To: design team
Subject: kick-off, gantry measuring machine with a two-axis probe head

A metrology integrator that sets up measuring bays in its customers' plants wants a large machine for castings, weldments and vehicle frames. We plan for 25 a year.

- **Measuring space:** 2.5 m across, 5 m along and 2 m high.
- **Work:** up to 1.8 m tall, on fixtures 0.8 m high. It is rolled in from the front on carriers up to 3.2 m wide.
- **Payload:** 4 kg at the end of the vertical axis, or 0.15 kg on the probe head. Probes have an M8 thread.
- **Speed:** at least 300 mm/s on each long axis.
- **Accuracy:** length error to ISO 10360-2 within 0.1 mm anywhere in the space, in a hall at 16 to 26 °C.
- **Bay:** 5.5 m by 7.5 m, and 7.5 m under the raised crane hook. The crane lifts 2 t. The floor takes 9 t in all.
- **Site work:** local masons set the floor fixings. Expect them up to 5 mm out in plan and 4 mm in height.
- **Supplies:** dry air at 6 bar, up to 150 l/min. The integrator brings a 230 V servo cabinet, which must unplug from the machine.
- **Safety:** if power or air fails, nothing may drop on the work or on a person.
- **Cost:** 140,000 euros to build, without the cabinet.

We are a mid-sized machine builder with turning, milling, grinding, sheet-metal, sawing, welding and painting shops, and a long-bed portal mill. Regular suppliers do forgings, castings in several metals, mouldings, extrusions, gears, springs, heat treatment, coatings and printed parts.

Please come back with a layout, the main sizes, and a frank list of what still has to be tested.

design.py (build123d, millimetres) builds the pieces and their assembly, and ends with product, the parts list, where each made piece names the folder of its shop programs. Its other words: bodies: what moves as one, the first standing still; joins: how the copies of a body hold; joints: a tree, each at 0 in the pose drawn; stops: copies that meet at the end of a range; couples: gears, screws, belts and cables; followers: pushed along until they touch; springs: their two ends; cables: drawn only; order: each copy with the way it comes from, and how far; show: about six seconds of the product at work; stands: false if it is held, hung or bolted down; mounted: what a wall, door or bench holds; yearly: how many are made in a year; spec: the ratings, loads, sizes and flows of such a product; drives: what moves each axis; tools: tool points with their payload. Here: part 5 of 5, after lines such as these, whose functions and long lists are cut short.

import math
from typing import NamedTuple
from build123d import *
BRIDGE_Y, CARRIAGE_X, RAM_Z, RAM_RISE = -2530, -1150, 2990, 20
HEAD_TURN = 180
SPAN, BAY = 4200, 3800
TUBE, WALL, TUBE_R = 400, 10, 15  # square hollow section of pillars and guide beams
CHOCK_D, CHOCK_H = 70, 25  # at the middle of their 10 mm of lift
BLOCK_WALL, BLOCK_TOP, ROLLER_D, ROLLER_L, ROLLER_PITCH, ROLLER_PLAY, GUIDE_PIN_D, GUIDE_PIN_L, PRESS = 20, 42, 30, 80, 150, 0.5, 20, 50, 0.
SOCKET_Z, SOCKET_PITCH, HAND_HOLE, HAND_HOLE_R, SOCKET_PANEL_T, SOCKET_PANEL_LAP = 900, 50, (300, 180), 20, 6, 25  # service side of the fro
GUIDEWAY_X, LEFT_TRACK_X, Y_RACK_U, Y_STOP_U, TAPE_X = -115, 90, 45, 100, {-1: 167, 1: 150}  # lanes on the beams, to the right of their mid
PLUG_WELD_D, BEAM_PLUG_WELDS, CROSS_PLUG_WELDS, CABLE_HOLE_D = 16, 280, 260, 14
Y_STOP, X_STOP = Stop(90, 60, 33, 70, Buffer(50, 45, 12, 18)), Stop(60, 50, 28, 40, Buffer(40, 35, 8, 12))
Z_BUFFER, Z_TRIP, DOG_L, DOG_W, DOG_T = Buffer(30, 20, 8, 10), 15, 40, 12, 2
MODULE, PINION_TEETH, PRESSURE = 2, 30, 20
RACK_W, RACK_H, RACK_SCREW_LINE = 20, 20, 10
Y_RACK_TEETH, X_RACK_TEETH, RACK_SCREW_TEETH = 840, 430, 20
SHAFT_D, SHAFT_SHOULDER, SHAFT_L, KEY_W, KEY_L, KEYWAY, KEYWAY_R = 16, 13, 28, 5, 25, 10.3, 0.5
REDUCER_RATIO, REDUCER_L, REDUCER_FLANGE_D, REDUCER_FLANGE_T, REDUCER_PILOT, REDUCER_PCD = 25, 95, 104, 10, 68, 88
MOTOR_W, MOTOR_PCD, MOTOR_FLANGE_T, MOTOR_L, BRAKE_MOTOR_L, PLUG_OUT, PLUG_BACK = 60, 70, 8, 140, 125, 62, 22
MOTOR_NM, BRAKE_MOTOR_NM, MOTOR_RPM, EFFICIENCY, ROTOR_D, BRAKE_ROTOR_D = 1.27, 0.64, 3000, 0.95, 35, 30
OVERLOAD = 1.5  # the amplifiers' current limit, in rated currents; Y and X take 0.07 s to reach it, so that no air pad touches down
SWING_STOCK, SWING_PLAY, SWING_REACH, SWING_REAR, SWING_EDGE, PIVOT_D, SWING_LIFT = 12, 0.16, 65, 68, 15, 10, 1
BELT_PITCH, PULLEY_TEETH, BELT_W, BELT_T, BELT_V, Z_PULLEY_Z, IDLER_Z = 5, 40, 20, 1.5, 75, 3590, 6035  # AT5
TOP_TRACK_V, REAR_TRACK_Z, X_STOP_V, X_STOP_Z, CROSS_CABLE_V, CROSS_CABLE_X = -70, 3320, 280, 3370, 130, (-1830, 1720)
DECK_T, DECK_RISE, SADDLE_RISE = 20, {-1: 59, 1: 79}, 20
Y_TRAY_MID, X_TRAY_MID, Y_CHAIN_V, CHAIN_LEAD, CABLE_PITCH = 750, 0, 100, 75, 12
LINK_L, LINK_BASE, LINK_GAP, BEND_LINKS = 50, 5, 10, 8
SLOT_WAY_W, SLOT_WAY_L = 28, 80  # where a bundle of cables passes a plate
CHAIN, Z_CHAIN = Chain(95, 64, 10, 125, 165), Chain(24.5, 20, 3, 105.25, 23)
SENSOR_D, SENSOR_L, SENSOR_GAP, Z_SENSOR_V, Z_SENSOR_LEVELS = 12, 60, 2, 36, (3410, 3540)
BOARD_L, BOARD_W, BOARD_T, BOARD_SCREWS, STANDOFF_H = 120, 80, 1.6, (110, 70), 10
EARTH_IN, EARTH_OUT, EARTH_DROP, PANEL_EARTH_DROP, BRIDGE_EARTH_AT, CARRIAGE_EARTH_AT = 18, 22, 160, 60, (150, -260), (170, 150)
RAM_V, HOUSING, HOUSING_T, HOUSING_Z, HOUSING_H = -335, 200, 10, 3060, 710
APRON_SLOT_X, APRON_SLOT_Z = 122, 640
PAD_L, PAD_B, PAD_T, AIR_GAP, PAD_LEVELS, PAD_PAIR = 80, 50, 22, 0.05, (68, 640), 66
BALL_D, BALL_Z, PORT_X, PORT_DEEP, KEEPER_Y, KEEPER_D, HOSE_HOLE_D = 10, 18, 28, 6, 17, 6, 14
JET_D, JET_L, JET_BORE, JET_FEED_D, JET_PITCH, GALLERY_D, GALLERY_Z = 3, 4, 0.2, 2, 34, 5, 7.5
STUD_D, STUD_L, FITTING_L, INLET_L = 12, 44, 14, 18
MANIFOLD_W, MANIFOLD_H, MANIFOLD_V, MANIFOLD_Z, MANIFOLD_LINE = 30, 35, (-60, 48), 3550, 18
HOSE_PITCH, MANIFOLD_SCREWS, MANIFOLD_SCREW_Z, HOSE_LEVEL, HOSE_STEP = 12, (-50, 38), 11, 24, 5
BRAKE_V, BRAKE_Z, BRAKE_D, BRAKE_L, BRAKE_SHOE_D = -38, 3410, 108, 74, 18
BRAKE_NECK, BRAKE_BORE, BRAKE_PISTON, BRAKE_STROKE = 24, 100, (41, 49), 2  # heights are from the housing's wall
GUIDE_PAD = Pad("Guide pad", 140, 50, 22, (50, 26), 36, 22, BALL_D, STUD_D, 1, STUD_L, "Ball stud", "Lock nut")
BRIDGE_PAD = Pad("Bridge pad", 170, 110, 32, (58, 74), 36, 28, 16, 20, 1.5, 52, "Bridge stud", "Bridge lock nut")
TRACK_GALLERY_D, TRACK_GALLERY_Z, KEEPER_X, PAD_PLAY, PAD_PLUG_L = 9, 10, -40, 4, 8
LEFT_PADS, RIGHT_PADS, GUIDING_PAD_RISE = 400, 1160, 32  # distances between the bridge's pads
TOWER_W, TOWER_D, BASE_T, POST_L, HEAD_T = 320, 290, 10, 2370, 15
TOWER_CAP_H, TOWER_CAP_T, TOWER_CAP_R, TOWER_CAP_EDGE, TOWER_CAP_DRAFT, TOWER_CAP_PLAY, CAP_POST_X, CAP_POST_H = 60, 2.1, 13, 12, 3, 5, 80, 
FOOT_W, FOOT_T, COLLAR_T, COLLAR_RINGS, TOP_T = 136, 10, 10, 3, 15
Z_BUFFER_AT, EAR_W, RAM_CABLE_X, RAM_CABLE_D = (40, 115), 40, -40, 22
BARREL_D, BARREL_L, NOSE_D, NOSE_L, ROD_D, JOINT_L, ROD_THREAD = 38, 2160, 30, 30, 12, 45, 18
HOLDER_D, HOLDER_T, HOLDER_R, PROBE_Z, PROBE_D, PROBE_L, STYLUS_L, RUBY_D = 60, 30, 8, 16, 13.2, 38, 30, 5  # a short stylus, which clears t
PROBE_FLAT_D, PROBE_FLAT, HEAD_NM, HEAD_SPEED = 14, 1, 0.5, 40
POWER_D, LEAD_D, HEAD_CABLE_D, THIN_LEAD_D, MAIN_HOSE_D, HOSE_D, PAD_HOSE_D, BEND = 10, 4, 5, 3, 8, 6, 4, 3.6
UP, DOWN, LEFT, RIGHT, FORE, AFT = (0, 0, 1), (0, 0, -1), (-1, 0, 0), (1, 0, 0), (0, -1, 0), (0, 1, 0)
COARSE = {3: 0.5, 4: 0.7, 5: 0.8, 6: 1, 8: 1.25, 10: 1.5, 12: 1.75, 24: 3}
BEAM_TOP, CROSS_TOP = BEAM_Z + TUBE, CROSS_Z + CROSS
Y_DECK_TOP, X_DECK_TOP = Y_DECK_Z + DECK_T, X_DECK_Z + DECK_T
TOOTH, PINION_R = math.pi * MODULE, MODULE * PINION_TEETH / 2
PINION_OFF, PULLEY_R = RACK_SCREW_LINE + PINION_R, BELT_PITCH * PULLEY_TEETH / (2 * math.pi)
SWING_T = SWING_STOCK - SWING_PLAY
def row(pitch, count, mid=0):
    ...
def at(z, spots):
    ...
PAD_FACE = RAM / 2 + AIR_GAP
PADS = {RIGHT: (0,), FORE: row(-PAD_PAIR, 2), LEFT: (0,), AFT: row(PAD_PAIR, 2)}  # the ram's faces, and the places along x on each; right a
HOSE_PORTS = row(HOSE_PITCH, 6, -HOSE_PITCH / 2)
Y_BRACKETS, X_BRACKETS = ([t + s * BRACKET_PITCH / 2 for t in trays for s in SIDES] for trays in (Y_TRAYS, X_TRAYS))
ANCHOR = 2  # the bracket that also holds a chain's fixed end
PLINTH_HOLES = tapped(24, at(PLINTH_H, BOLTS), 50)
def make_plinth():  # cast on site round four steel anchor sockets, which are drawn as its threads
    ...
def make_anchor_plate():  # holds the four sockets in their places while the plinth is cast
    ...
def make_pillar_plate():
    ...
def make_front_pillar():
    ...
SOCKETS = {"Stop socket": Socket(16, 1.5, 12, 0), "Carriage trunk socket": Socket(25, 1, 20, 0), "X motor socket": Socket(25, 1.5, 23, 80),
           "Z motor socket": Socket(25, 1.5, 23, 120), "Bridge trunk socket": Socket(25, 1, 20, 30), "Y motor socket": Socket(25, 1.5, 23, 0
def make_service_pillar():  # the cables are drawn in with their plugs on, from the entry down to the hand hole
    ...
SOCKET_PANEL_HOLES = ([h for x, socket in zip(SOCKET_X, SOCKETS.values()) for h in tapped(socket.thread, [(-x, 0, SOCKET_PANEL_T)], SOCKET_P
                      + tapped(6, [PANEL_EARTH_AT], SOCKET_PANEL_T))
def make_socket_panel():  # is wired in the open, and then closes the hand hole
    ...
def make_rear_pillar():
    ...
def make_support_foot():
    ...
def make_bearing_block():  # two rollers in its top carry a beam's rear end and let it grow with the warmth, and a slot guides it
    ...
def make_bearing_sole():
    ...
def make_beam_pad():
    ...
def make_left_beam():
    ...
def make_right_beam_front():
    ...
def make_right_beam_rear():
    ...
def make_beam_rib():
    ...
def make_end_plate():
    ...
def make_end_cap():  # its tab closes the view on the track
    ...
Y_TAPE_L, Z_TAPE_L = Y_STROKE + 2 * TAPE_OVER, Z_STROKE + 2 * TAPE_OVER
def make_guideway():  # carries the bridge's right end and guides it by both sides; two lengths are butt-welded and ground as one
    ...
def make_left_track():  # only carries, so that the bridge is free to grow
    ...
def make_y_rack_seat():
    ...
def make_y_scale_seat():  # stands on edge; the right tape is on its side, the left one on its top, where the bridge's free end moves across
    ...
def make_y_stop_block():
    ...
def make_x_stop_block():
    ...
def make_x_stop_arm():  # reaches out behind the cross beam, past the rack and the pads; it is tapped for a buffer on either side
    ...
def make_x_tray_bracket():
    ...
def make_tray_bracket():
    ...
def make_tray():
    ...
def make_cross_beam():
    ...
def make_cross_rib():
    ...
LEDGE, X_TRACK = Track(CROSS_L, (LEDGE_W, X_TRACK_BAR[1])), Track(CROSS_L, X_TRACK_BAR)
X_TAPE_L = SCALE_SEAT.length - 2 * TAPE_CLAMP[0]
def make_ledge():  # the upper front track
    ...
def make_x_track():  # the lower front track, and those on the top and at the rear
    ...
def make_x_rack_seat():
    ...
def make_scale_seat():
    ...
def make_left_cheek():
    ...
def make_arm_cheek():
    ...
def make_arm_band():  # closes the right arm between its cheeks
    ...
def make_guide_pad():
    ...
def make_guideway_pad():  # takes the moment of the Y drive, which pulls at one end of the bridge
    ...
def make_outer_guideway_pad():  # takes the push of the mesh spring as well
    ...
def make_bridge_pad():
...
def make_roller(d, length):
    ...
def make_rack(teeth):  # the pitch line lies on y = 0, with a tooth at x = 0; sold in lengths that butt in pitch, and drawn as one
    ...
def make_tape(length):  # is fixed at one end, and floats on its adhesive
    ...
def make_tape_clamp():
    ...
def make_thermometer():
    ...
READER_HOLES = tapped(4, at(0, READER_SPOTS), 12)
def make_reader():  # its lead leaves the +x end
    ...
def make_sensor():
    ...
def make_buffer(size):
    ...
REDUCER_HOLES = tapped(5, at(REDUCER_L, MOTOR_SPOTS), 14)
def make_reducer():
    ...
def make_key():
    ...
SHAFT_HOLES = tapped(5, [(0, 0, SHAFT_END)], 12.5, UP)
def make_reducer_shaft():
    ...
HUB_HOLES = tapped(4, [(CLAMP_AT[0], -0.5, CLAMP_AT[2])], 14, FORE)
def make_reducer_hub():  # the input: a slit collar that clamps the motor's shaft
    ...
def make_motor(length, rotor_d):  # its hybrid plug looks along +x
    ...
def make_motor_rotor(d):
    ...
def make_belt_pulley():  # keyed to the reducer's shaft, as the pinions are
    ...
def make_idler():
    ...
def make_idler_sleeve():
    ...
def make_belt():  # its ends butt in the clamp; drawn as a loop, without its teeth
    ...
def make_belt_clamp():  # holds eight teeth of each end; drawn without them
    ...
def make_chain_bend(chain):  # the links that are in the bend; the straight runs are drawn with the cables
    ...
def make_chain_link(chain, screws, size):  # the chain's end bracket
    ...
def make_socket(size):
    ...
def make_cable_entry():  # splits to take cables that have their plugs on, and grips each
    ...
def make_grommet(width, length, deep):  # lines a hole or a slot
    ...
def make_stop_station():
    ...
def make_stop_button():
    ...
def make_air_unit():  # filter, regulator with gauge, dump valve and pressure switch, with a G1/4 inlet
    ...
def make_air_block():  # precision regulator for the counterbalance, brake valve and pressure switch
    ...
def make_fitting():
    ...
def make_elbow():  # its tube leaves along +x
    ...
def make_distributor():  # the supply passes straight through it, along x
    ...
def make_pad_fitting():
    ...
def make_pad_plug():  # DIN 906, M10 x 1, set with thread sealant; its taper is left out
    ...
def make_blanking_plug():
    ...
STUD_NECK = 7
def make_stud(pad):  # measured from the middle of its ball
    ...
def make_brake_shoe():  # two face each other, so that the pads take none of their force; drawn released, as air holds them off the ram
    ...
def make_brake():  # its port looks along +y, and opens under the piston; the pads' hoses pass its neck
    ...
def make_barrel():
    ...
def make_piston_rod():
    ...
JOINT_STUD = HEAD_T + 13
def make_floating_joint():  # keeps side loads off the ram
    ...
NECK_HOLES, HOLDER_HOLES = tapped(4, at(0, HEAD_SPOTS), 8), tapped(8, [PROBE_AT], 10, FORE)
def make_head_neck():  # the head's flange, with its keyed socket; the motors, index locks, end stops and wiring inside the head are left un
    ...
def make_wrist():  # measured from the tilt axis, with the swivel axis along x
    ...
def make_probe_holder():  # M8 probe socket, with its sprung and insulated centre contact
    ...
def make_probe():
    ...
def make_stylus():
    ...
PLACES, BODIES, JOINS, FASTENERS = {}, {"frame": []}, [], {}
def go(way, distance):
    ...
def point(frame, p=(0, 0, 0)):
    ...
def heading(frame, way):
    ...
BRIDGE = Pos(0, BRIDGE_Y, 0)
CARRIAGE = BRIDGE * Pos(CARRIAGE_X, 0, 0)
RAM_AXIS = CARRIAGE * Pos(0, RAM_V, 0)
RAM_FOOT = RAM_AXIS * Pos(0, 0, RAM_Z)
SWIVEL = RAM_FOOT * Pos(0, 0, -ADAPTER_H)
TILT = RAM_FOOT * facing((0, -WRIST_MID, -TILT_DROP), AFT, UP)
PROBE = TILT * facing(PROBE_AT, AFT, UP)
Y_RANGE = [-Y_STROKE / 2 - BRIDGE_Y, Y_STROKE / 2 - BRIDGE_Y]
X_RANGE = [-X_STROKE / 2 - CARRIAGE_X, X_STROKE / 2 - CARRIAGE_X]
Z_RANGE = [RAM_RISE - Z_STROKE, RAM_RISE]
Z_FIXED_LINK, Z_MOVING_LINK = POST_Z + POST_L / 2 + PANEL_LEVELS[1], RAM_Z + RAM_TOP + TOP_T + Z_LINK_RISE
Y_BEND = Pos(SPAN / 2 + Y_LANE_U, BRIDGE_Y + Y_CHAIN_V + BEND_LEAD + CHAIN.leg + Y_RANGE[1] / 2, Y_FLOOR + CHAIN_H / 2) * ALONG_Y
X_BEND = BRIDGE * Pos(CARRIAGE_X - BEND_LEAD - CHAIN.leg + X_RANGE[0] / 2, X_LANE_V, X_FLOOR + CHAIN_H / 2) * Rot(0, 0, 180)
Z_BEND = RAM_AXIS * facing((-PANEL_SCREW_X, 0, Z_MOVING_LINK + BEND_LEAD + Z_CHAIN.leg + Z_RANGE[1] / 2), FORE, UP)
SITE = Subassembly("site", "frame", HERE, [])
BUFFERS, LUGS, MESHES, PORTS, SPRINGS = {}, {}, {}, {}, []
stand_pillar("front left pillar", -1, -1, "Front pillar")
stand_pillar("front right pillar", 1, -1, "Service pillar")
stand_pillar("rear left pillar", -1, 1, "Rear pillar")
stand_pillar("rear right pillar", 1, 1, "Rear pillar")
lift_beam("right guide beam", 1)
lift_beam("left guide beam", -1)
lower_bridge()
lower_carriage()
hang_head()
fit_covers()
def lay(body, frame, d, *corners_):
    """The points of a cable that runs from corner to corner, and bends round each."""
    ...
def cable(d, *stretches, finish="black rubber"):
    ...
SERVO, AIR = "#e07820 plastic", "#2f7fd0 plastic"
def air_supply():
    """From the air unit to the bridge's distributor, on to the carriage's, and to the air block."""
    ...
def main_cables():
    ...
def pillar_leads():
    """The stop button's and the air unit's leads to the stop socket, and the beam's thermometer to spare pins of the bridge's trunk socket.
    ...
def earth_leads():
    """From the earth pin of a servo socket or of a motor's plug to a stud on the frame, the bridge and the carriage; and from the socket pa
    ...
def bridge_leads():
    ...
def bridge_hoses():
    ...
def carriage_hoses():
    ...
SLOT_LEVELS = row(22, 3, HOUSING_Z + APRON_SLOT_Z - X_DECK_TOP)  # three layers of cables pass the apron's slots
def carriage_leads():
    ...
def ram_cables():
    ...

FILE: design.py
def pad_hoses():
    """From the manifold, past the left clamp or through the apron's slot, and round the outside of the housing to each pad's back."""
    r, back, fitting = HOUSING / 2 + MANIFOLD_LINE, HOUSING / 2 - HOUSING_T + DECK_T + MANIFOLD_LINE, PAD_FACE + PAD_T + FITTING_L - 4
    rounds = {RIGHT: [(-r, -r), (r, -r)], FORE: [(-r, -r)], LEFT: [], AFT: [(-r, back)]}
    pads, hoses = [(face, x) for face, places in PADS.items() for x in places], []
    for level, s in zip(PAD_LEVELS, (1, -1)):
        for (face, x), port, step in zip(pads, HOSE_PORTS, (2, 1, 0, 0, 0, 1)):
            z, reach = HOUSING_Z + level + s * PORT_X, back if face == AFT else r
            spot, end = (face[0] * reach + x, face[1] * reach), (face[0] * fitting + x, face[1] * fitting, z)
            way = [(-r, port, MANIFOLD_Z - s * (MANIFOLD_H / 2 + FITTING_L - 4))]
            if s > 0:
                way += [(-r, v, BRAKE_Z + rise) for v, rise in ((port, 90), (12 + 0.4 * port, 40), (12 + 0.4 * port, -40), (port, -110))]
            if s < 0 and face == AFT:
                lane, behind, slot = -APRON_SLOT_X + 8 - 16 * step, back + 12 * step, SLOT_LEVELS[0] + X_DECK_TOP
                way += [(-r, port, z - 60), (lane, port, slot), (lane, behind, slot), (x, behind, z)]
            else:
                way += at(z + s * (HOSE_LEVEL + HOSE_STEP * step), [(-r, port), *rounds[face], spot] if rounds[face] else []) + [(*spot, z)]
            hoses.append(cable(PAD_HOSE_D, lay("carriage", RAM_AXIS, PAD_HOSE_D - 0.7, *way, end), finish=AIR))
    return hoses


def chain_runs(chain, d, lanes, bend, frame, fixed, moving):
    """The straight runs of an energy chain, each as strands side by side, simplified. An end is its body, and its distance from the bend."""
    runs = []
    for lane in lanes:
        for (body, gap), z in ((fixed, -chain.radius), (moving, chain.radius)):
            ends = [[on, point(frame, (-back, lane, z)), heading(frame, RIGHT)] for on, back in ((body, gap), (bend, chain.leg))]
            runs.append(cable(d, ends, finish="black plastic"))
    return runs


def energy_chains():
    y, x, z, end = Y_BEND.position.Y, X_BEND.position.X, Z_BEND.position.Z, LINK_L / 2
    return (chain_runs(CHAIN, 46, row(48, 2), "Y chain", Y_BEND, ("frame", y - Y_BRACKETS[ANCHOR] - end), ("bridge", y - BRIDGE_Y - Y_CHAIN_V - end))
            + chain_runs(CHAIN, 46, row(48, 2), "X chain", X_BEND, ("bridge", X_BRACKETS[ANCHOR] - x - end), ("carriage", CARRIAGE_X - x - end))
            + chain_runs(Z_CHAIN, 12, row(12, 2), "Z chain", Z_BEND, ("carriage", z - Z_FIXED_LINK - end), ("ram", z - Z_MOVING_LINK - end)))


# ---------------------------------------------------------------- pieces
GREY, PALE, DARK, BLACK = "#c3c7ca paint", "#d5d8da paint", "#3f4046 paint", "black paint"
PLATE, SECTION, SHEET, BAR = "mild steel S235", "structural steel S355", "aluminium 5052-H32", "aluminium 6061-T6"
MADE = {
    (PLATE, GREY): ("Pillar plate", "Support foot", "End plate", "Beam rib", "Cross rib", "Y stop block", "X stop arm", "Tray bracket", "X tray bracket", "Left cheek", "Left deck", "Arm cheek",
                    "Arm band", "Right deck", "Y pad cap", "Y pad lug", "Cover tab", "Socket panel", "Spring block"),
    (SECTION, GREY): ("Front pillar", "Service pillar", "Rear pillar", "Left beam", "Right beam front", "Right beam rear", "Cross beam", "X rack seat", "Y rack seat", "Scale seat", "Y scale seat"),
    (SECTION, "#6f6f6a paint"): ("Ledge",),
    (SECTION, "#b0b3b5 paint"): ("X track",),
    (SECTION, "#1d1e21 paint"): ("Guideway", "Left track"),
    (PLATE, BLACK): ("Anchor plate", "Beam pad"),
    (SECTION, BLACK): ("Bearing sole",),
    ("cast iron", BLACK): ("Bearing block",),
    (PLATE, "blackened steel"): ("Trip dog",),
    (PLATE, "ground steel"): ("Swing plate",),
    (PLATE, DARK): ("Saddle", "Saddle ear", "Gusset", "X pad cap", "X pad lug", "X stop block", "Tower base"),
    ("aluminium A356", "#55575b paint"): ("Ram housing",),
    ("galvanised steel DX51D", "zinc steel"): ("Tray",),
    (PLATE, "zinc steel"): ("Z chain bracket", "Idler stirrup"),
    ("alloy steel 42CrMo4", "bright steel"): ("Pinion",),
    ("alloy steel 42CrMo4", "blackened steel"): ("Front pad spring", "Side pad spring"),
    ("spring steel", "bright steel"): ("Mesh spring",),
    (SHEET, PALE): ("Tower side", "Tower panel"),
    (SHEET, "#2238a0 paint"): ("End cap",),
    (BAR, "aluminium"): ("Y reader spacer", "Left reader spacer", "X reader spacer", "Z reader spacer", "Manifold", "Tower head", "Ram top", "Ram foot", "Belt block"),
    (BAR, "black anodised aluminium"): ("Air pad", "Bridge pad", "Head adapter"),
    ("alloy steel 42CrMo4", "nickel"): ("Guide pad", "Guideway pad", "Outer guideway pad"),
    ("aluminium 6063-T6", "aluminium"): ("Tower post", "Chain guide"),
    ("aluminium 6063-T6", "black anodised aluminium"): ("Ram",),
    ("ABS", "#d5d8da plastic"): ("Carriage cover", "Hood", "Drive cover", "Left cover", "Tower cap"),
    ("rubber NBR", "black rubber"): ("Ram collar",),
    ("FR4", "green"): ("Junction board",),
}


def threads(holes):
    return [{"male": False, "d": h.d, "pitch": h.pitch, "from": list(h.at), "to": list(Vector(h.at) + go(h.along, h.depth))} for h in holes]


def thread(d, start, end, male=True, pitch=0):
    return [{"male": male, "d": d, "pitch": pitch or COARSE[d], "from": [0, 0, start], "to": [0, 0, end]}]


def bought(name, material, finish, grams, tapped_=None):
    return {"bought": name, "material": material, "finish": finish, "grams": round(grams, 1), **({"threads": tapped_} if tapped_ else {})}


def rack(teeth):
    return bought(f"precision rack module {MODULE}, {RACK_W} x {RACK_H}, {teeth} teeth, hardened and ground", "steel C45", "blackened steel", teeth * TOOTH * 2.75)


def tape_scale(length):
    return bought(f"self-adhesive steel tape scale, 20 um lines, {length:g} long", "stainless steel", "brass", length * 0.019)


def shoulder_screw(d, length, grams):
    size, reach, *_ = SHOULDER_SCREWS[d]
    return bought(f"shoulder screw {d} x {length}, M{size}, ISO 7379, 12.9", "alloy steel 12.9", "blackened steel", grams, thread(size, 0, -reach))


def panel_socket(name, kind, grams):
    size = SOCKETS[name]
    return {name: bought(f"{kind}, key at {size.key} degrees, M{size.thread} thread", "brass", "nickel", grams, thread(size.thread, 0, -SOCKET_PANEL_T, pitch=size.pitch))}


def end_buffer(size, kind, grams):
    return bought(f"{kind}, {size.d} x {size.height}, M{size.stud} stud", "rubber", "black rubber", grams, thread(size.stud, 0, -size.stud_l))


REDUCER = f"low-backlash planetary reducer {REDUCER_RATIO}:1, 3 arcmin, size 60, 45 N m, 100 N m peak, output bearings for 2.5 kN radial, with a mounting flange that passes its pinion"
SERVO_MOTOR = "high-inertia AC servo motor 400 W, 230 V, 2.8 A, 1.27 N m, 0.65 kg cm2, with encoder, thermal protector and 24 V brake"
BRAKE_MOTOR = "AC servo motor 200 W, 230 V, 1.6 A, 0.64 N m, 0.35 kg cm2, with encoder, thermal protector and 24 V brake"
HEAD = "indexing probe head with a 24 V 0.5 A gear motor in each of its two axes, which lock in 2.5 degree steps to 1 um, with end stops and an M8 probe socket"
IDLER = "toothed idler AT5, 40 teeth, 20 mm belt, on two sealed ball bearings, bore 10"
SERVO_SOCKET, TRUNK_SOCKET = "hybrid M23 panel socket, 630 V, 20 A", "push-pull panel socket, 40 contacts, 50 V, 2 A"
CYLINDER = "low-friction air cylinder 32 x 2080"
CLAMP = f"spring-applied, air-released clamp, 3 kN, bore {BRAKE_BORE}, opens at 4.4 bar, lined shoe, M24 nose"
STATION = "wall box with mushroom emergency stop button, two break contacts"
BOUGHT = {
    "Plinth": bought("reinforced concrete plinth, cast on site, with four M24 steel anchor sockets", "concrete", "#8f8d88 paint", 593000, threads(PLINTH_HOLES)),
    "Anchor bolt": {"bought": f"ISO4017 M24x{ANCHOR_BOLT_L}", "finish": "blackened steel"},
    "Bolt": {"bought": f"ISO4017 M24x{BOLT_L}", "finish": "blackened steel"},
    "Washer": bought("heavy clamping washer DIN 6340, 25 x 60 x 8, hardened", "steel", "blackened steel", 146),
    "Levelling chock": bought(f"adjustable self-levelling chock for M24, {CHOCK_D} x {CHOCK_H}, 10 mm of lift, 4 degrees of tilt", "steel", "blackened steel", 460),
    "Spring washer": {"bought": "ISO7089 M6"},
    "Gallery plug": {"bought": f"ISO4026 M6x{PLUG_L}"},
    "Pivot screw": shoulder_screw(PIVOT_D, SWING_STOCK, 22),
    **{f"Keeper screw 6x{length}": shoulder_screw(KEEPER_D, length, 4 + 0.22 * length) for length in KEEPER_LENGTHS},
    "Lock nut": {"bought": "ISO4035 M12x1"},
    "Bridge lock nut": {"bought": "ISO4035 M20x1.5"},
    "Hanger nut": {"bought": "ISO7040 M10"},
    "Earth stud": bought("earthing stud M6 with toothed washer and nuts", "brass", "brass", 16, thread(6, 0, -EARTH_IN)),

    "Roller": bought(f"cylindrical roller {ROLLER_D} x {ROLLER_L}, hardened", "bearing steel", "ground steel", 443),
    "Guide pin": bought(f"hardened press-fit pin {GUIDE_PIN_D} s6 x {GUIDE_PIN_L}", "steel", "ground steel", 123),
    "Y rack": rack(Y_RACK_TEETH), "X rack": rack(X_RACK_TEETH),
    "Belt": {**bought(f"timing belt AT5, polyurethane with steel cords, {BELT_W} wide, open, {2 * (IDLER_Z - Z_PULLEY_Z) + BELT_PITCH * PULLEY_TEETH} long", "rubber", "black rubber", 340), "flexible": True},
    "Belt pulley": bought("timing pulley AT5, 40 teeth, 20 mm belt, no backlash, bore 16, keyway", "aluminium", "aluminium", 195),
    "Idler": bought(IDLER, "aluminium", "aluminium", 200),
    "Idler sleeve": bought(IDLER, "steel", "bright steel", 58),
    "Belt clamp": bought("toothed clamp plate for a timing belt AT5, 20 wide", "aluminium", "aluminium", 88),
    "Y scale": tape_scale(Y_TAPE_L), "X scale": tape_scale(X_TAPE_L), "Z scale": tape_scale(Z_TAPE_L),
    "Scale clamp": bought("bonded end clamp for a tape scale", "aluminium", "black anodised aluminium", 9),
    "Thermometer": bought("screw-in temperature sensor Pt1000, M5", "stainless steel", "stainless steel", 5, thread(5, 0, -8)),
    "Read head": bought("optical encoder read head 5 V, 0.1 A, 0.1 um", "aluminium", "black anodised aluminium", 25, threads(READER_HOLES)),
    "Limit switch": bought("inductive proximity sensor M12, 4 mm on steel, 24 V, normally closed", "brass", "nickel", 28, thread(SENSOR_D, 0, SENSOR_L, pitch=1)),
    "Y buffer": end_buffer(Y_STOP.buffer, "elastomer crash buffer, 160 J in 22 mm", 70),
    "X buffer": end_buffer(X_STOP.buffer, "elastomer crash buffer, 50 J in 16 mm", 35),
    "Z buffer": end_buffer(Z_BUFFER, "rubber buffer", 32),
    "Reducer": bought(REDUCER, "aluminium", "black anodised aluminium", 900, threads(REDUCER_HOLES)),
    "Reducer shaft": bought(REDUCER, "steel", "bright steel", 490, threads(SHAFT_HOLES)),
    "Reducer hub": bought(REDUCER, "steel", "bright steel", 240, threads(HUB_HOLES)),
    "Key": bought(f"parallel key DIN6885 A 5 x 5 x {KEY_L}, steel C45", "steel C45", "bright steel", 4.7),
    "End washer": bought("fender washer 5.3 x 20 x 1.5", "steel", "zinc steel", 3.4),
    "Servo motor": bought(SERVO_MOTOR, "aluminium", BLACK, 1300),
    "Servo motor rotor": bought(SERVO_MOTOR, "steel", "bright steel", 480),
    "Brake motor": bought(BRAKE_MOTOR, "aluminium", BLACK, 1050),
    "Brake motor rotor": bought(BRAKE_MOTOR, "steel", "bright steel", 300),
    "Chain bend": bought("energy chain 95 x 64, radius 125, 3.2 m unsupported", "pa6", "black plastic", 1400),
    "Chain end": bought("end bracket with strain-relief comb for energy chain 95 x 64", "pa6", "black plastic", 110),
    "Z chain bend": bought("energy chain 24.5 x 20, radius 105", "pa6", "black plastic", 70),
    "Z chain end": bought("end bracket with strain-relief comb for energy chain 24.5 x 20", "pa6", "black plastic", 10),
    **panel_socket("Stop socket", "circular connector M12 A, 8 pins, panel, 30 V, 2 A", 24),
    **panel_socket("Carriage trunk socket", TRUNK_SOCKET, 85), **panel_socket("Bridge trunk socket", TRUNK_SOCKET, 85),
    **panel_socket("Y motor socket", SERVO_SOCKET, 90), **panel_socket("X motor socket", SERVO_SOCKET, 90), **panel_socket("Z motor socket", SERVO_SOCKET, 90),
    "Cable entry": bought("split cable entry frame for a 112 x 36 cut-out, with seven gripping grommets", "pa6", "black plastic", 140),
    "Stop station": bought(STATION, "abs", "yellow plastic", 110),
    "Stop button": bought(STATION, "pa6", "red plastic", 28),
    "Air unit": bought("air service unit G1/4: filter, regulator, 24 V dump valve, pressure switch", "aluminium", "#55585c paint", 700),
    "Air block": bought("precision air regulator with 24 V valve and pressure switch", "aluminium", "#55585c paint", 550),
    "Air fitting": bought("miniature push-in pneumatic fitting M5, 4 mm tube", "brass", "nickel", 4, thread(5, 0, -4)),
    "Pad fitting": bought("push-in pneumatic fitting M10 x 1, 4 mm tube", "brass", "nickel", 13, thread(10, 0, -6, pitch=1)),
    "Pad plug": bought("taper screw plug DIN906 M10x1, steel, hexagon socket 5", "steel", "blackened steel", 3.9, thread(10, 0, -PAD_PLUG_L, pitch=1)),
    "Distributor": bought("push-in air distributor, 10 mm through, eight outlets for 4 mm tube", "aluminium", "aluminium", 470),
    "Blanking plug": bought("blanking plug for a 4 mm push-in fitting", "pa6", "#2f7fd0 plastic", 0.6),
    "Air jet": bought(f"sapphire orifice {JET_BORE} mm in a brass bush {JET_D} x {JET_L}", "brass", "brass", 0.2),
    "Air elbow": bought("push-in pneumatic elbow M10 x 1, 8 mm tube", "brass", "nickel", 20, thread(10, 0, -6, pitch=1)),
    **{pad.stud_name: bought(f"ball-ended adjusting screw M{pad.stud} x {pad.pitch}, hardened", "stainless steel", "bright steel", grams,
                             thread(pad.stud, STUD_NECK, pad.stud_l, pitch=pad.pitch)) for pad, grams in ((GUIDE_PAD, 35), (BRIDGE_PAD, 122))},
    "Ram brake": bought(CLAMP, "aluminium", "black anodised aluminium", 1130, thread(24, 0, -HOUSING_T, pitch=1.5)),
    "Ram brake shoe": bought(CLAMP, "steel", "bright steel", 655),
    "Grommet": bought("rubber cable bush for a 14 mm hole", "rubber", "black rubber", 1.2),
    "Ram grommet": bought(f"rubber cable bush for a {RAM_CABLE_D} mm hole", "rubber", "black rubber", 2),
    "Slot grommet": bought("oval rubber grommet for a 28 x 80 slot", "rubber", "black rubber", 8),
    "Cylinder barrel": bought(CYLINDER, "aluminium", "aluminium", 2100, thread(NOSE_D, 0, NOSE_L, pitch=1.5)),
    "Cylinder rod": bought(CYLINDER, "stainless steel", "chrome", 2100, thread(10, 0, ROD_THREAD, pitch=1.25)),
    "Nose nut": bought("cylinder nose nut M30 x 1.5", "steel", "zinc steel", 45, thread(NOSE_D, 0, 10, False, 1.5)),
    "Floating joint": bought("floating rod coupler M10", "steel", "zinc steel", 150, thread(10, 0, JOINT_STUD) + thread(10, -JOINT_L, ROD_THREAD + 2 - JOINT_L, False, 1.25)),
    "Board standoff": bought("hexagon standoff M3 x 10, male and female", "brass", "nickel", 2, thread(3, 0, -6) + thread(3, STANDOFF_H, STANDOFF_H - 6, False)),
    **{name: bought(f"hexagon standoff M5 x {h:g}, male and female", "brass", "nickel", 0.45 * h, thread(5, 0, -10) + thread(5, h, h - 10, False))
       for name, h in (("Cap standoff", CAP_POST_H), ("Cover standoff", COVER_POST_H))},
    "Head neck": bought(HEAD, "aluminium", "aluminium", 360, threads(NECK_HOLES)),
    "Wrist": bought(HEAD, "aluminium", "aluminium", 500),
    "Probe holder": bought(HEAD, "aluminium", "black anodised aluminium", 200, threads(HOLDER_HOLES)),
    "Probe": bought("touch-trigger probe 13.2 x 38, M8", "stainless steel", "stainless steel", 22, thread(8, 0, -8) + thread(3, PROBE_L, PROBE_L - 5, False)),
    "Stylus": bought(f"stylus M3 x {STYLUS_L} with {RUBY_D} mm ruby ball", "stainless steel", "stainless steel", 2, thread(3, 0, -3.5)),
}
PIECES = {name: {"folder": name.lower().replace(" ", "_"), "material": material, "finish": finish}
          for (material, finish), names in MADE.items() for name in names}
for name, holes in (("Right deck", RIGHT_DECK_HOLES), ("Saddle", SADDLE_HOLES), ("Ram housing", RAM_HOUSING_HOLES), ("Socket panel", SOCKET_PANEL_HOLES)):
    PIECES[name]["threads"] = threads([h for h in holes if h.pitch])


# ---------------------------------------------------------------- axes
def slide(name, on, moves, frame, way, limits, **more):
    return {"name": name, "type": "slide", "on": on, "moves": moves, "at": point(frame), "axis": list(way), "range": limits, **more}


def hinge(name, on, moves, frame, **more):
    return {"name": name, "type": "hinge", "on": on, "moves": moves, "at": point(frame), "axis": heading(frame, UP), **more}


def servo_axis(name, on, moves, frame, way, limits, torque, radius, bend, **more):
    """What the three long axes share: the slide, the motor with its reducer and wheel, the energy chain, and the drive."""
    mesh, rated = MESHES[name], round(torque * REDUCER_RATIO * EFFICIENCY / radius * 1000)
    return ([slide(name, on, moves, frame, way, limits, **more),
             slide(f"{name} chain", on, f"{name} chain", bend, way, [end / 2 for end in limits], lifts_off=True)],
            [hinge(part, mesh["on"], part, mesh["frame"]) for part in (mesh["turning"], f"{name} rotor")],
            [{"follows": f"{name} rotor", "drive": mesh["turning"], "ratio": REDUCER_RATIO, "between": mesh["reducer"], "unit": True},
             {"follows": f"{name} chain", "drive": name, "ratio": 0.5, "cable": True}],
            {"joint": name, "by": mesh["motor"], "rated": rated, "peak": round(OVERLOAD * rated), "speed": round(MOTOR_RPM / 60 / REDUCER_RATIO * 2 * math.pi * radius), "brake": True})


def rack_axis(name, on, moves, frame, way, limits, torque, bend):
    """Joints, couples and drive of Y or X; the bridge and the carriage are kept on their tracks by their weight."""
    slides, wheels, couples, drive = servo_axis(name, on, moves, frame, way, limits, torque, PINION_R, bend, lifts_off=True)
    mesh, lift = MESHES[name], round(math.degrees(SWING_LIFT / (2 * SWING_REACH)), 2)
    swing = hinge(f"{name} swing", moves, f"{name} swing", mesh["frame"] * Pos(*SWING_SPOTS[0], -SWING_T / 2), range=[-lift, lift])
    rolling = {"follows": f"{name} pinion", "drive": name, "ratio": -math.degrees(1 / PINION_R), "between": [mesh["wheel"], f"{name} rack-1"]}
    return [*slides, swing, *wheels], [rolling, *couples], drive


def belt_axis(name, on, moves, frame, way, limits, torque, bend):
    slides, wheels, couples, drive = servo_axis(name, on, moves, frame, way, limits, torque, PULLEY_R, bend)
    return ([*slides, *wheels, hinge(f"{name} idler", on, f"{name} idler", PLACES["Idler"][0])],
            [{"follows": f"{name} pulley", "drive": name, "ratio": math.degrees(1 / PULLEY_R), "between": ["Belt pulley-1", "Belt clamp-1"], "belt": "Belt-1"},
             {"follows": f"{name} idler", "drive": f"{name} pulley", "between": ["Idler-1", "Belt pulley-1"], "belt": "Belt-1"}, *couples], drive)


def head_axis(name, on, moves, frame, parts):
    return ([hinge(name, on, moves, frame, range=[-HEAD_TURN, HEAD_TURN])], [],
            {"joint": name, "by": parts, "rated": HEAD_NM, "peak": 1.5 * HEAD_NM, "speed": HEAD_SPEED, "brake": True})


AXES = [rack_axis("Y", "frame", "bridge", BRIDGE * Pos(SPAN / 2 + GUIDEWAY_X, 0, BEAM_TOP + GUIDING_PAD_RISE), AFT, Y_RANGE, MOTOR_NM, Y_BEND),
        rack_axis("X", "bridge", "carriage", CARRIAGE * Pos(0, TOP_TRACK_V, CROSS_TOP + X_TRACK.height), RIGHT, X_RANGE, BRAKE_MOTOR_NM, X_BEND),
        belt_axis("Z", "carriage", "ram", RAM_AXIS * Pos(0, 0, HOUSING_Z + HOUSING_H / 2), UP, Z_RANGE, BRAKE_MOTOR_NM, Z_BEND),
        head_axis("swivel", "ram", "wrist", SWIVEL, ["Head neck-1", "Wrist-1"]), head_axis("tilt", "wrist", "probe", TILT, ["Wrist-1", "Probe holder-1"])]

if __name__ == "__main__":
    def copies(name, piece):
        return [place * piece for place in PLACES[name]]

    assembly = Compound(children=[
        *copies("Plinth", make_plinth()),  # Plinth
        *copies("Anchor plate", make_anchor_plate()),  # Anchor plate
        *copies("Levelling chock", make_levelling_chock()),  # Levelling chock
        *copies("Pillar plate", make_pillar_plate()),  # Pillar plate
        *copies("Front pillar", make_front_pillar()),  # Front pillar
        *copies("Washer", make_ring(25, WASHER_D, WASHER_T)),  # Washer
        *copies("Anchor bolt", make_bolt(ANCHOR_BOLT_L)),  # Anchor bolt
        *copies("Service pillar", make_service_pillar()),  # Service pillar
        *copies("Cable entry", make_cable_entry()),  # Cable entry
        *copies("Socket panel", make_socket_panel()),  # Socket panel
        *copies("Stop socket", make_socket(SOCKETS["Stop socket"])),  # Stop socket
        *copies("Carriage trunk socket", make_socket(SOCKETS["Carriage trunk socket"])),  # Carriage trunk socket
        *copies("Bridge trunk socket", make_socket(SOCKETS["Bridge trunk socket"])),  # Bridge trunk socket
        *copies("Y motor socket", make_socket(SOCKETS["Y motor socket"])),  # Y motor socket
        *copies("X motor socket", make_socket(SOCKETS["X motor socket"])),  # X motor socket
        *copies("Z motor socket", make_socket(SOCKETS["Z motor socket"])),  # Z motor socket
        *copies("Earth stud", make_earth_stud()),  # Earth stud
        *copies("Stop station", make_stop_station()),  # Stop station
        *copies("Stop button", make_stop_button()),  # Stop button
        *copies("Air unit", make_air_unit()),  # Air unit
        *copies("Rear pillar", make_rear_pillar()),  # Rear pillar
        *copies("Support foot", make_support_foot()),  # Support foot
        *copies("Bearing block", make_bearing_block()),  # Bearing block
        *copies("Roller", make_roller(ROLLER_D, ROLLER_L)),  # Roller
        *copies("Right beam front", make_right_beam_front()),  # Right beam front
        *copies("Right beam rear", make_right_beam_rear()),  # Right beam rear
        *copies("Beam rib", make_beam_rib()),  # Beam rib
        *copies("End plate", make_end_plate()),  # End plate
        *copies("Beam pad", make_beam_pad()),  # Beam pad
        *copies("Bearing sole", make_bearing_sole()),  # Bearing sole
        *copies("Guide pin", make_roller(GUIDE_PIN_D + PRESS, GUIDE_PIN_L)),  # Guide pin
        *copies("Guideway", make_guideway()),  # Guideway
        *copies("Y rack seat", make_y_rack_seat()),  # Y rack seat
        *copies("Y scale seat", make_y_scale_seat()),  # Y scale seat
        *copies("Y stop block", make_y_stop_block()),  # Y stop block
        *copies("Tray bracket", make_tray_bracket()),  # Tray bracket
        *copies("Y rack", make_rack(Y_RACK_TEETH)),  # Y rack
        *copies("Y buffer", make_buffer(Y_STOP.buffer)),  # Y buffer
        *copies("Tray", make_tray()),  # Tray
        *copies("Chain end", make_chain_link(CHAIN, 2, 5)),  # Chain end
        *copies("Grommet", make_grommet(CABLE_HOLE_D, CABLE_HOLE_D, WALL)),  # Grommet
        *copies("Y scale", make_tape(Y_TAPE_L)),  # Y scale
        *copies("Thermometer", make_thermometer()),  # Thermometer
        *copies("Bolt", make_bolt(BOLT_L)),  # Bolt
        *copies("Left beam", make_left_beam()),  # Left beam
        *copies("Left track", make_left_track()),  # Left track
        *copies("Cross beam", make_cross_beam()),  # Cross beam
        *copies("Cross rib", make_cross_rib()),  # Cross rib
        *copies("Ledge", make_ledge()),  # Ledge
        *copies("Scale seat", make_scale_seat()),  # Scale seat
        *copies("X track", make_x_track()),  # X track
        *copies("X rack seat", make_x_rack_seat()),  # X rack seat
        *copies("X stop arm", make_x_stop_arm()),  # X stop arm
        *copies("X tray bracket", make_x_tray_bracket()),  # X tray bracket
        *copies("Left cheek", make_left_cheek()),  # Left cheek
        *copies("Left deck", make_left_deck()),  # Left deck
        *copies("Arm cheek", make_arm_cheek()),  # Arm cheek
        *copies("Arm band", make_arm_band()),  # Arm band
        *copies("Right deck", make_right_deck()),  # Right deck
        *copies("Y pad cap", make_y_pad_cap()),  # Y pad cap
        *copies("Y pad lug", make_y_pad_lug()),  # Y pad lug
        *copies("Cover tab", make_cover_tab()),  # Cover tab
        *copies("X rack", make_rack(X_RACK_TEETH)),  # X rack
        *copies("X scale", make_tape(X_TAPE_L)),  # X scale
        *copies("Scale clamp", make_tape_clamp()),  # Scale clamp
        *copies("Bridge stud", make_stud(BRIDGE_PAD)),  # Bridge stud
        *copies("Bridge lock nut", make_nut(BRIDGE_PAD.stud, 30, 10)),  # Bridge lock nut
        *copies("Bridge pad", make_bridge_pad()),  # Bridge pad
        *copies("Guideway pad", make_guideway_pad()),  # Guideway pad
        *copies("Outer guideway pad", make_outer_guideway_pad()),  # Outer guideway pad
        *copies("Pad plug", make_pad_plug()),  # Pad plug
        *copies("Guide pad", make_guide_pad()),  # Guide pad
        *copies("Pad fitting", make_pad_fitting()),  # Pad fitting
        *copies("Left reader spacer", make_left_reader_spacer()),  # Left reader spacer
        *copies("Spring block", make_spring_block()),  # Spring block
        *copies("Swing plate", make_swing_plate()),  # Swing plate
        *copies("Pivot screw", make_shoulder_screw(PIVOT_D, SWING_STOCK)),  # Pivot screw
        *copies("Mesh spring", make_mesh_spring()),  # Mesh spring
        *copies("Spring washer", make_ring(6.4, 12, SPRING_WASHER_T)),  # Spring washer
        *copies("Slot grommet", make_grommet(SLOT_WAY_W, SLOT_WAY_L, DECK_T)),  # Slot grommet
        *copies("X buffer", make_buffer(X_STOP.buffer)),  # X buffer
        *copies("Y reader spacer", make_y_reader_spacer()),  # Y reader spacer
        *copies("Read head", make_reader()),  # Read head
        *copies("Reducer shaft", make_reducer_shaft()),  # Reducer shaft
        *copies("Reducer hub", make_reducer_hub()),  # Reducer hub
        *copies("Reducer", make_reducer()),  # Reducer
        *copies("Key", make_key()),  # Key
        *copies("Pinion", make_pinion()),  # Pinion
        *copies("End washer", make_ring(5.3, END_WASHER_D, END_WASHER_T)),  # End washer
        *copies("Servo motor", make_motor(MOTOR_L, ROTOR_D)),  # Servo motor
        *copies("Servo motor rotor", make_motor_rotor(ROTOR_D)),  # Servo motor rotor
        *copies("Limit switch", make_sensor()),  # Limit switch
        *copies("Lock nut", make_nut(STUD_D, 18, 6)),  # Lock nut
        *copies("Board standoff", make_standoff(3, 5.5, STANDOFF_H)),  # Board standoff
        *copies("Junction board", make_junction_board()),  # Junction board
        *copies("Chain bend", make_chain_bend(CHAIN)),  # Chain bend
        *copies("Distributor", make_distributor()),  # Distributor
        *copies("Blanking plug", make_blanking_plug()),  # Blanking plug
        *copies("Saddle", make_saddle()),  # Saddle
        *copies("Saddle ear", make_saddle_ear()),  # Saddle ear
        *copies("Gusset", make_gusset()),  # Gusset
        *copies("X pad cap", make_x_pad_cap()),  # X pad cap
        *copies("X pad lug", make_x_pad_lug()),  # X pad lug
        *copies("X stop block", make_x_stop_block()),  # X stop block
        *copies("Ram housing", make_ram_housing()),  # Ram housing
        *copies("Tower base", make_tower_base()),  # Tower base
        *copies("Ram grommet", make_grommet(RAM_CABLE_D, RAM_CABLE_D, BASE_T)),  # Ram grommet
        *copies("Ball stud", make_stud(GUIDE_PAD)),  # Ball stud
        *copies("Air pad", make_air_pad()),  # Air pad
        *copies("Air jet", make_ring(JET_BORE, JET_D - 0.04, JET_L)),  # Air jet
        *copies("Gallery plug", make_gallery_plug()),  # Gallery plug
        *copies("Keeper screw 6x16", make_shoulder_screw(KEEPER_D, 16)),  # Keeper screw 6x16
        *copies("Keeper screw 6x20", make_shoulder_screw(KEEPER_D, 20)),  # Keeper screw 6x20
        *copies("Keeper screw 6x25", make_shoulder_screw(KEEPER_D, 25)),  # Keeper screw 6x25
        *copies("Keeper screw 6x30", make_shoulder_screw(KEEPER_D, 30)),  # Keeper screw 6x30
        *copies("Keeper screw 6x35", make_shoulder_screw(KEEPER_D, 35)),  # Keeper screw 6x35
        *copies("Front pad spring", make_front_pad_spring()),  # Front pad spring
        *copies("Side pad spring", make_side_pad_spring()),  # Side pad spring
        *copies("Air fitting", make_fitting()),  # Air fitting
        *copies("Z reader spacer", make_z_reader_spacer()),  # Z reader spacer
        *copies("X reader spacer", make_x_reader_spacer()),  # X reader spacer
        *copies("Z buffer", make_buffer(Z_BUFFER)),  # Z buffer
        *copies("Ram", make_ram()),  # Ram
        *copies("Z scale", make_tape(Z_TAPE_L)),  # Z scale
        *copies("Trip dog", make_trip_dog()),  # Trip dog
        *copies("Ram top", make_ram_top()),  # Ram top
        *copies("Belt block", make_belt_block()),  # Belt block
        *copies("Cylinder barrel", make_barrel()),  # Cylinder barrel
        *copies("Cylinder rod", make_piston_rod()),  # Cylinder rod
        *copies("Nose nut", make_nut(NOSE_D, 38, 10)),  # Nose nut
        *copies("Floating joint", make_floating_joint()),  # Floating joint
        *copies("Z chain bracket", make_z_chain_bracket()),  # Z chain bracket
        *copies("Z chain end", make_chain_link(Z_CHAIN, 1, 4)),  # Z chain end
        *copies("Brake motor", make_motor(BRAKE_MOTOR_L, BRAKE_ROTOR_D)),  # Brake motor
        *copies("Brake motor rotor", make_motor_rotor(BRAKE_ROTOR_D)),  # Brake motor rotor
        *copies("Manifold", make_manifold()),  # Manifold
        *copies("Air elbow", make_elbow()),  # Air elbow
        *copies("Ram brake", make_brake()),  # Ram brake
        *copies("Ram brake shoe", make_brake_shoe()),  # Ram brake shoe
        *copies("Tower post", make_tower_post()),  # Tower post
        *copies("Chain guide", make_chain_guide()),  # Chain guide
        *copies("Z chain bend", make_chain_bend(Z_CHAIN)),  # Z chain bend
        *copies("Tower head", make_tower_head()),  # Tower head
        *copies("Hanger nut", make_hanger_nut()),  # Hanger nut
        *copies("Belt pulley", make_belt_pulley()),  # Belt pulley
        *copies("Idler stirrup", make_idler_stirrup()),  # Idler stirrup
        *copies("Idler", make_idler()),  # Idler
        *copies("Idler sleeve", make_idler_sleeve()),  # Idler sleeve
        *copies("Belt", make_belt()),  # Belt
        *copies("Belt clamp", make_belt_clamp()),  # Belt clamp
        *copies("Air block", make_air_block()),  # Air block
        *copies("Probe holder", make_probe_holder()),  # Probe holder
        *copies("Wrist", make_wrist()),  # Wrist
        *copies("Head neck", make_head_neck()),  # Head neck
        *copies("Head adapter", make_head_adapter()),  # Head adapter

        *copies("Ram foot", make_ram_foot()),  # Ram foot
        *copies("Ram collar", make_ram_collar()),  # Ram collar
        *copies("Probe", make_probe()),  # Probe
        *copies("Stylus", make_stylus()),  # Stylus
        *copies("Tower side", make_tower_side()),  # Tower side
        *copies("Tower panel", make_tower_panel()),  # Tower panel
        *copies("Cap standoff", make_standoff(5, 8, CAP_POST_H)),  # Cap standoff
        *copies("Tower cap", make_tower_cap()),  # Tower cap
        *copies("Hood", make_hood()),  # Hood
        *copies("Cover standoff", make_standoff(5, 8, COVER_POST_H)),  # Cover standoff
        *copies("Carriage cover", make_carriage_cover()),  # Carriage cover
        *copies("Drive cover", make_drive_cover()),  # Drive cover
        *copies("Left cover", make_left_cover()),  # Left cover
        *copies("End cap", make_end_cap()),  # End cap
        *copies("Button screw M3x6", make_button_screw(3, 6)),  # Button screw M3x6
        *copies("Button screw M4x8", make_button_screw(4, 8)),  # Button screw M4x8
        *copies("Button screw M4x10", make_button_screw(4, 10)),  # Button screw M4x10
        *copies("Button screw M4x16", make_button_screw(4, 16)),  # Button screw M4x16
        *copies("Button screw M5x10", make_button_screw(5, 10)),  # Button screw M5x10
        *copies("Button screw M5x16", make_button_screw(5, 16)),  # Button screw M5x16
        *copies("Button screw M6x12", make_button_screw(6, 12)),  # Button screw M6x12
        *copies("Button screw M6x16", make_button_screw(6, 16)),  # Button screw M6x16
        *copies("Screw M4x12", make_screw(4, 12)),  # Screw M4x12
        *copies("Screw M4x16", make_screw(4, 16)),  # Screw M4x16
        *copies("Screw M4x30", make_screw(4, 30)),  # Screw M4x30
        *copies("Screw M4x40", make_screw(4, 40)),  # Screw M4x40
        *copies("Screw M4x45", make_screw(4, 45)),  # Screw M4x45
        *copies("Screw M5x12", make_screw(5, 12)),  # Screw M5x12
        *copies("Screw M5x20", make_screw(5, 20)),  # Screw M5x20
        *copies("Screw M5x25", make_screw(5, 25)),  # Screw M5x25
        *copies("Screw M6x16", make_screw(6, 16)),  # Screw M6x16
        *copies("Screw M6x20", make_screw(6, 20)),  # Screw M6x20
        *copies("Screw M6x25", make_screw(6, 25)),  # Screw M6x25
        *copies("Screw M6x30", make_screw(6, 30)),  # Screw M6x30
        *copies("Screw M6x70", make_screw(6, 70)),  # Screw M6x70
        *copies("Screw M6x90", make_screw(6, 90)),  # Screw M6x90
        *copies("Screw M8x25", make_screw(8, 25)),  # Screw M8x25
        *copies("Screw M8x30", make_screw(8, 30)),  # Screw M8x30
        *copies("Screw M8x35", make_screw(8, 35)),  # Screw M8x35
        *copies("Screw M10x30", make_screw(10, 30)),  # Screw M10x30
        *copies("Screw M10x55", make_screw(10, 55)),  # Screw M10x55
        *copies("Screw M12x40", make_screw(12, 40)),  # Screw M12x40
    ])

product = {
    "name": "Gantry measuring machine",
    "yearly": 25,
    "pieces": {**PIECES, **BOUGHT, **FASTENERS},
    "bodies": BODIES,
    "joins": JOINS,
    "joints": [joint for joints, _, _ in AXES for joint in joints],
    "couples": [couple for _, couples, _ in AXES for couple in couples],
    "followers": [{"joint": f"{axis} swing", "between": [MESHES[axis]["wheel"], f"{axis} rack-1"], "toward": 1} for axis in "YX"],
    "springs": SPRINGS,
    "drives": [drive for _, _, drive in AXES],
    "stops": [*[{"joint": axis, "at": end, "between": [lug, buffer]} for axis, limits in (("Y", Y_RANGE), ("X", X_RANGE)) for end, lug, buffer in zip(limits, LUGS[axis], BUFFERS[axis])],
              {"joint": "Z", "at": Z_RANGE[0], "between": ["Ram top-1", BUFFERS["Z"][0]]},
              {"joint": "Z", "at": Z_RANGE[1], "between": [f"Ram collar-{COLLAR_RINGS}", "Ram housing-1"]}],
    "tools": [{"on": "Stylus-1", "at": point(PROBE, (0, 0, PROBE_L + STYLUS_L)), "payload_kg": 0.15}, {"on": "Ram foot-1", "at": point(RAM_FOOT), "payload_kg": 4}],
    # Amplifiers, controller, 24 V supply and safety relay stand in a cabinet of their own; its cables plug into six sockets on the front right pillar,
    #   of which no two take the same plug.
    # 230 V three-phase from three servo amplifiers, one hybrid cable each (3 x 1 mm2, earth, brake pair, encoder pair), on 20 A sockets:
    #   Y motor, 2.8 A, limited to 4.2 A; X and Z motors, 1.6 A, limited to 2.4 A. Each has a 24 V 0.3 A brake on its amplifier's brake output.
    #   The Y and X amplifiers build up every start and stop, the quick stop too, over 0.07 s: one swing of the bridge on its guideway.
    # 24 V, 2 A from the cabinet's supply, on two trunks of 34 cores with 40-way sockets, each fused at 1 A on its junction board:
    #   bridge board: two Y limit switches and the cross beam's thermometer; the guide beam's thermometer is on spare pins of its socket;
    #   carriage board: two X and two Z switches, the ram's thermometer, the brake valve and the counterbalance's pressure switch.
    #   The head cable takes the head's motors, locks and data, and the probe, from the head controller, by way of the carriage's trunk.
    # 5 V, 0.5 A from each board's regulator: two read heads a board, whose signals go by the trunk to the counters.
    # Earth: the hybrid cables' cores, with a stud each on socket panel, pillar, bridge and carriage. The cabinet has the mains switch and a 16 A breaker.
    # Each limit switch goes to its amplifier's input for that direction: the axis brakes, keeps its power, and can be driven back.
    # Stop circuit, on the 8-way socket: the stop button's two contacts and the air unit's pressure switch open the safety relay, as do the stop button
    #   of the hand control and the site's light barrier, which are wired at the cabinet. The amplifiers brake at their limits; 0.5 s later it cuts
    #   their contactor and the brake valve, so that the three motor brakes and the ram clamps close.
    # Air, 6 bar, from the air unit by the 10 mm hose to the bridge's distributor (eight pads), the carriage's (seven pads), and the air block:
    #   the ram's twelve pads, the two ram clamps, and 4.3 bar for the counterbalance, whose 691 mm2 carry all but 40 N of the ram's 340 N;
    #   that rest keeps the Z reducer on one flank. The four guideway pads take 8 l/min each, the other 23 pads 3.4 l/min.
    #   With the ram down and 4 kg on it, braking X at its limit changes a side pad's 700 N by 450 N.
    "cables": (air_supply() + main_cables() + pillar_leads() + earth_leads() + bridge_leads() + carriage_leads() + ram_cables()
               + bridge_hoses() + carriage_hoses() + pad_hoses() + energy_chains()),
    "order": SITE.steps,
    "show": [{"move": {"Y": 1100, "X": 1000, "Z": -1100, "tilt": 90}, "seconds": 2.4},
             {"move": {"Y": 1900, "X": 1400, "Z": -1800, "swivel": 70}, "seconds": 1.8},
             {"move": {"Y": 2700, "X": 2200, "Z": -1100, "swivel": 140, "tilt": 20}, "seconds": 1.8}],
    "stands": False,
    "mounted": [f"Plinth-{k + 1}" for k in range(len(PLACES["Plinth"]))],
    "spec": {"grams": 7600000,
             "mates": [["Probe holder-1", "M8"]],
             "flows": [{"of": "air", "bar": 6, "in": point(pad, (PORT_X, 0, PAD_T + 1)), "out": point(pad, (*JETS[0], JET_SEAT + 0.5)), "bore": JET_FEED_D - 0.2}
                       for pad in PLACES["Air pad"][:1]]},
}
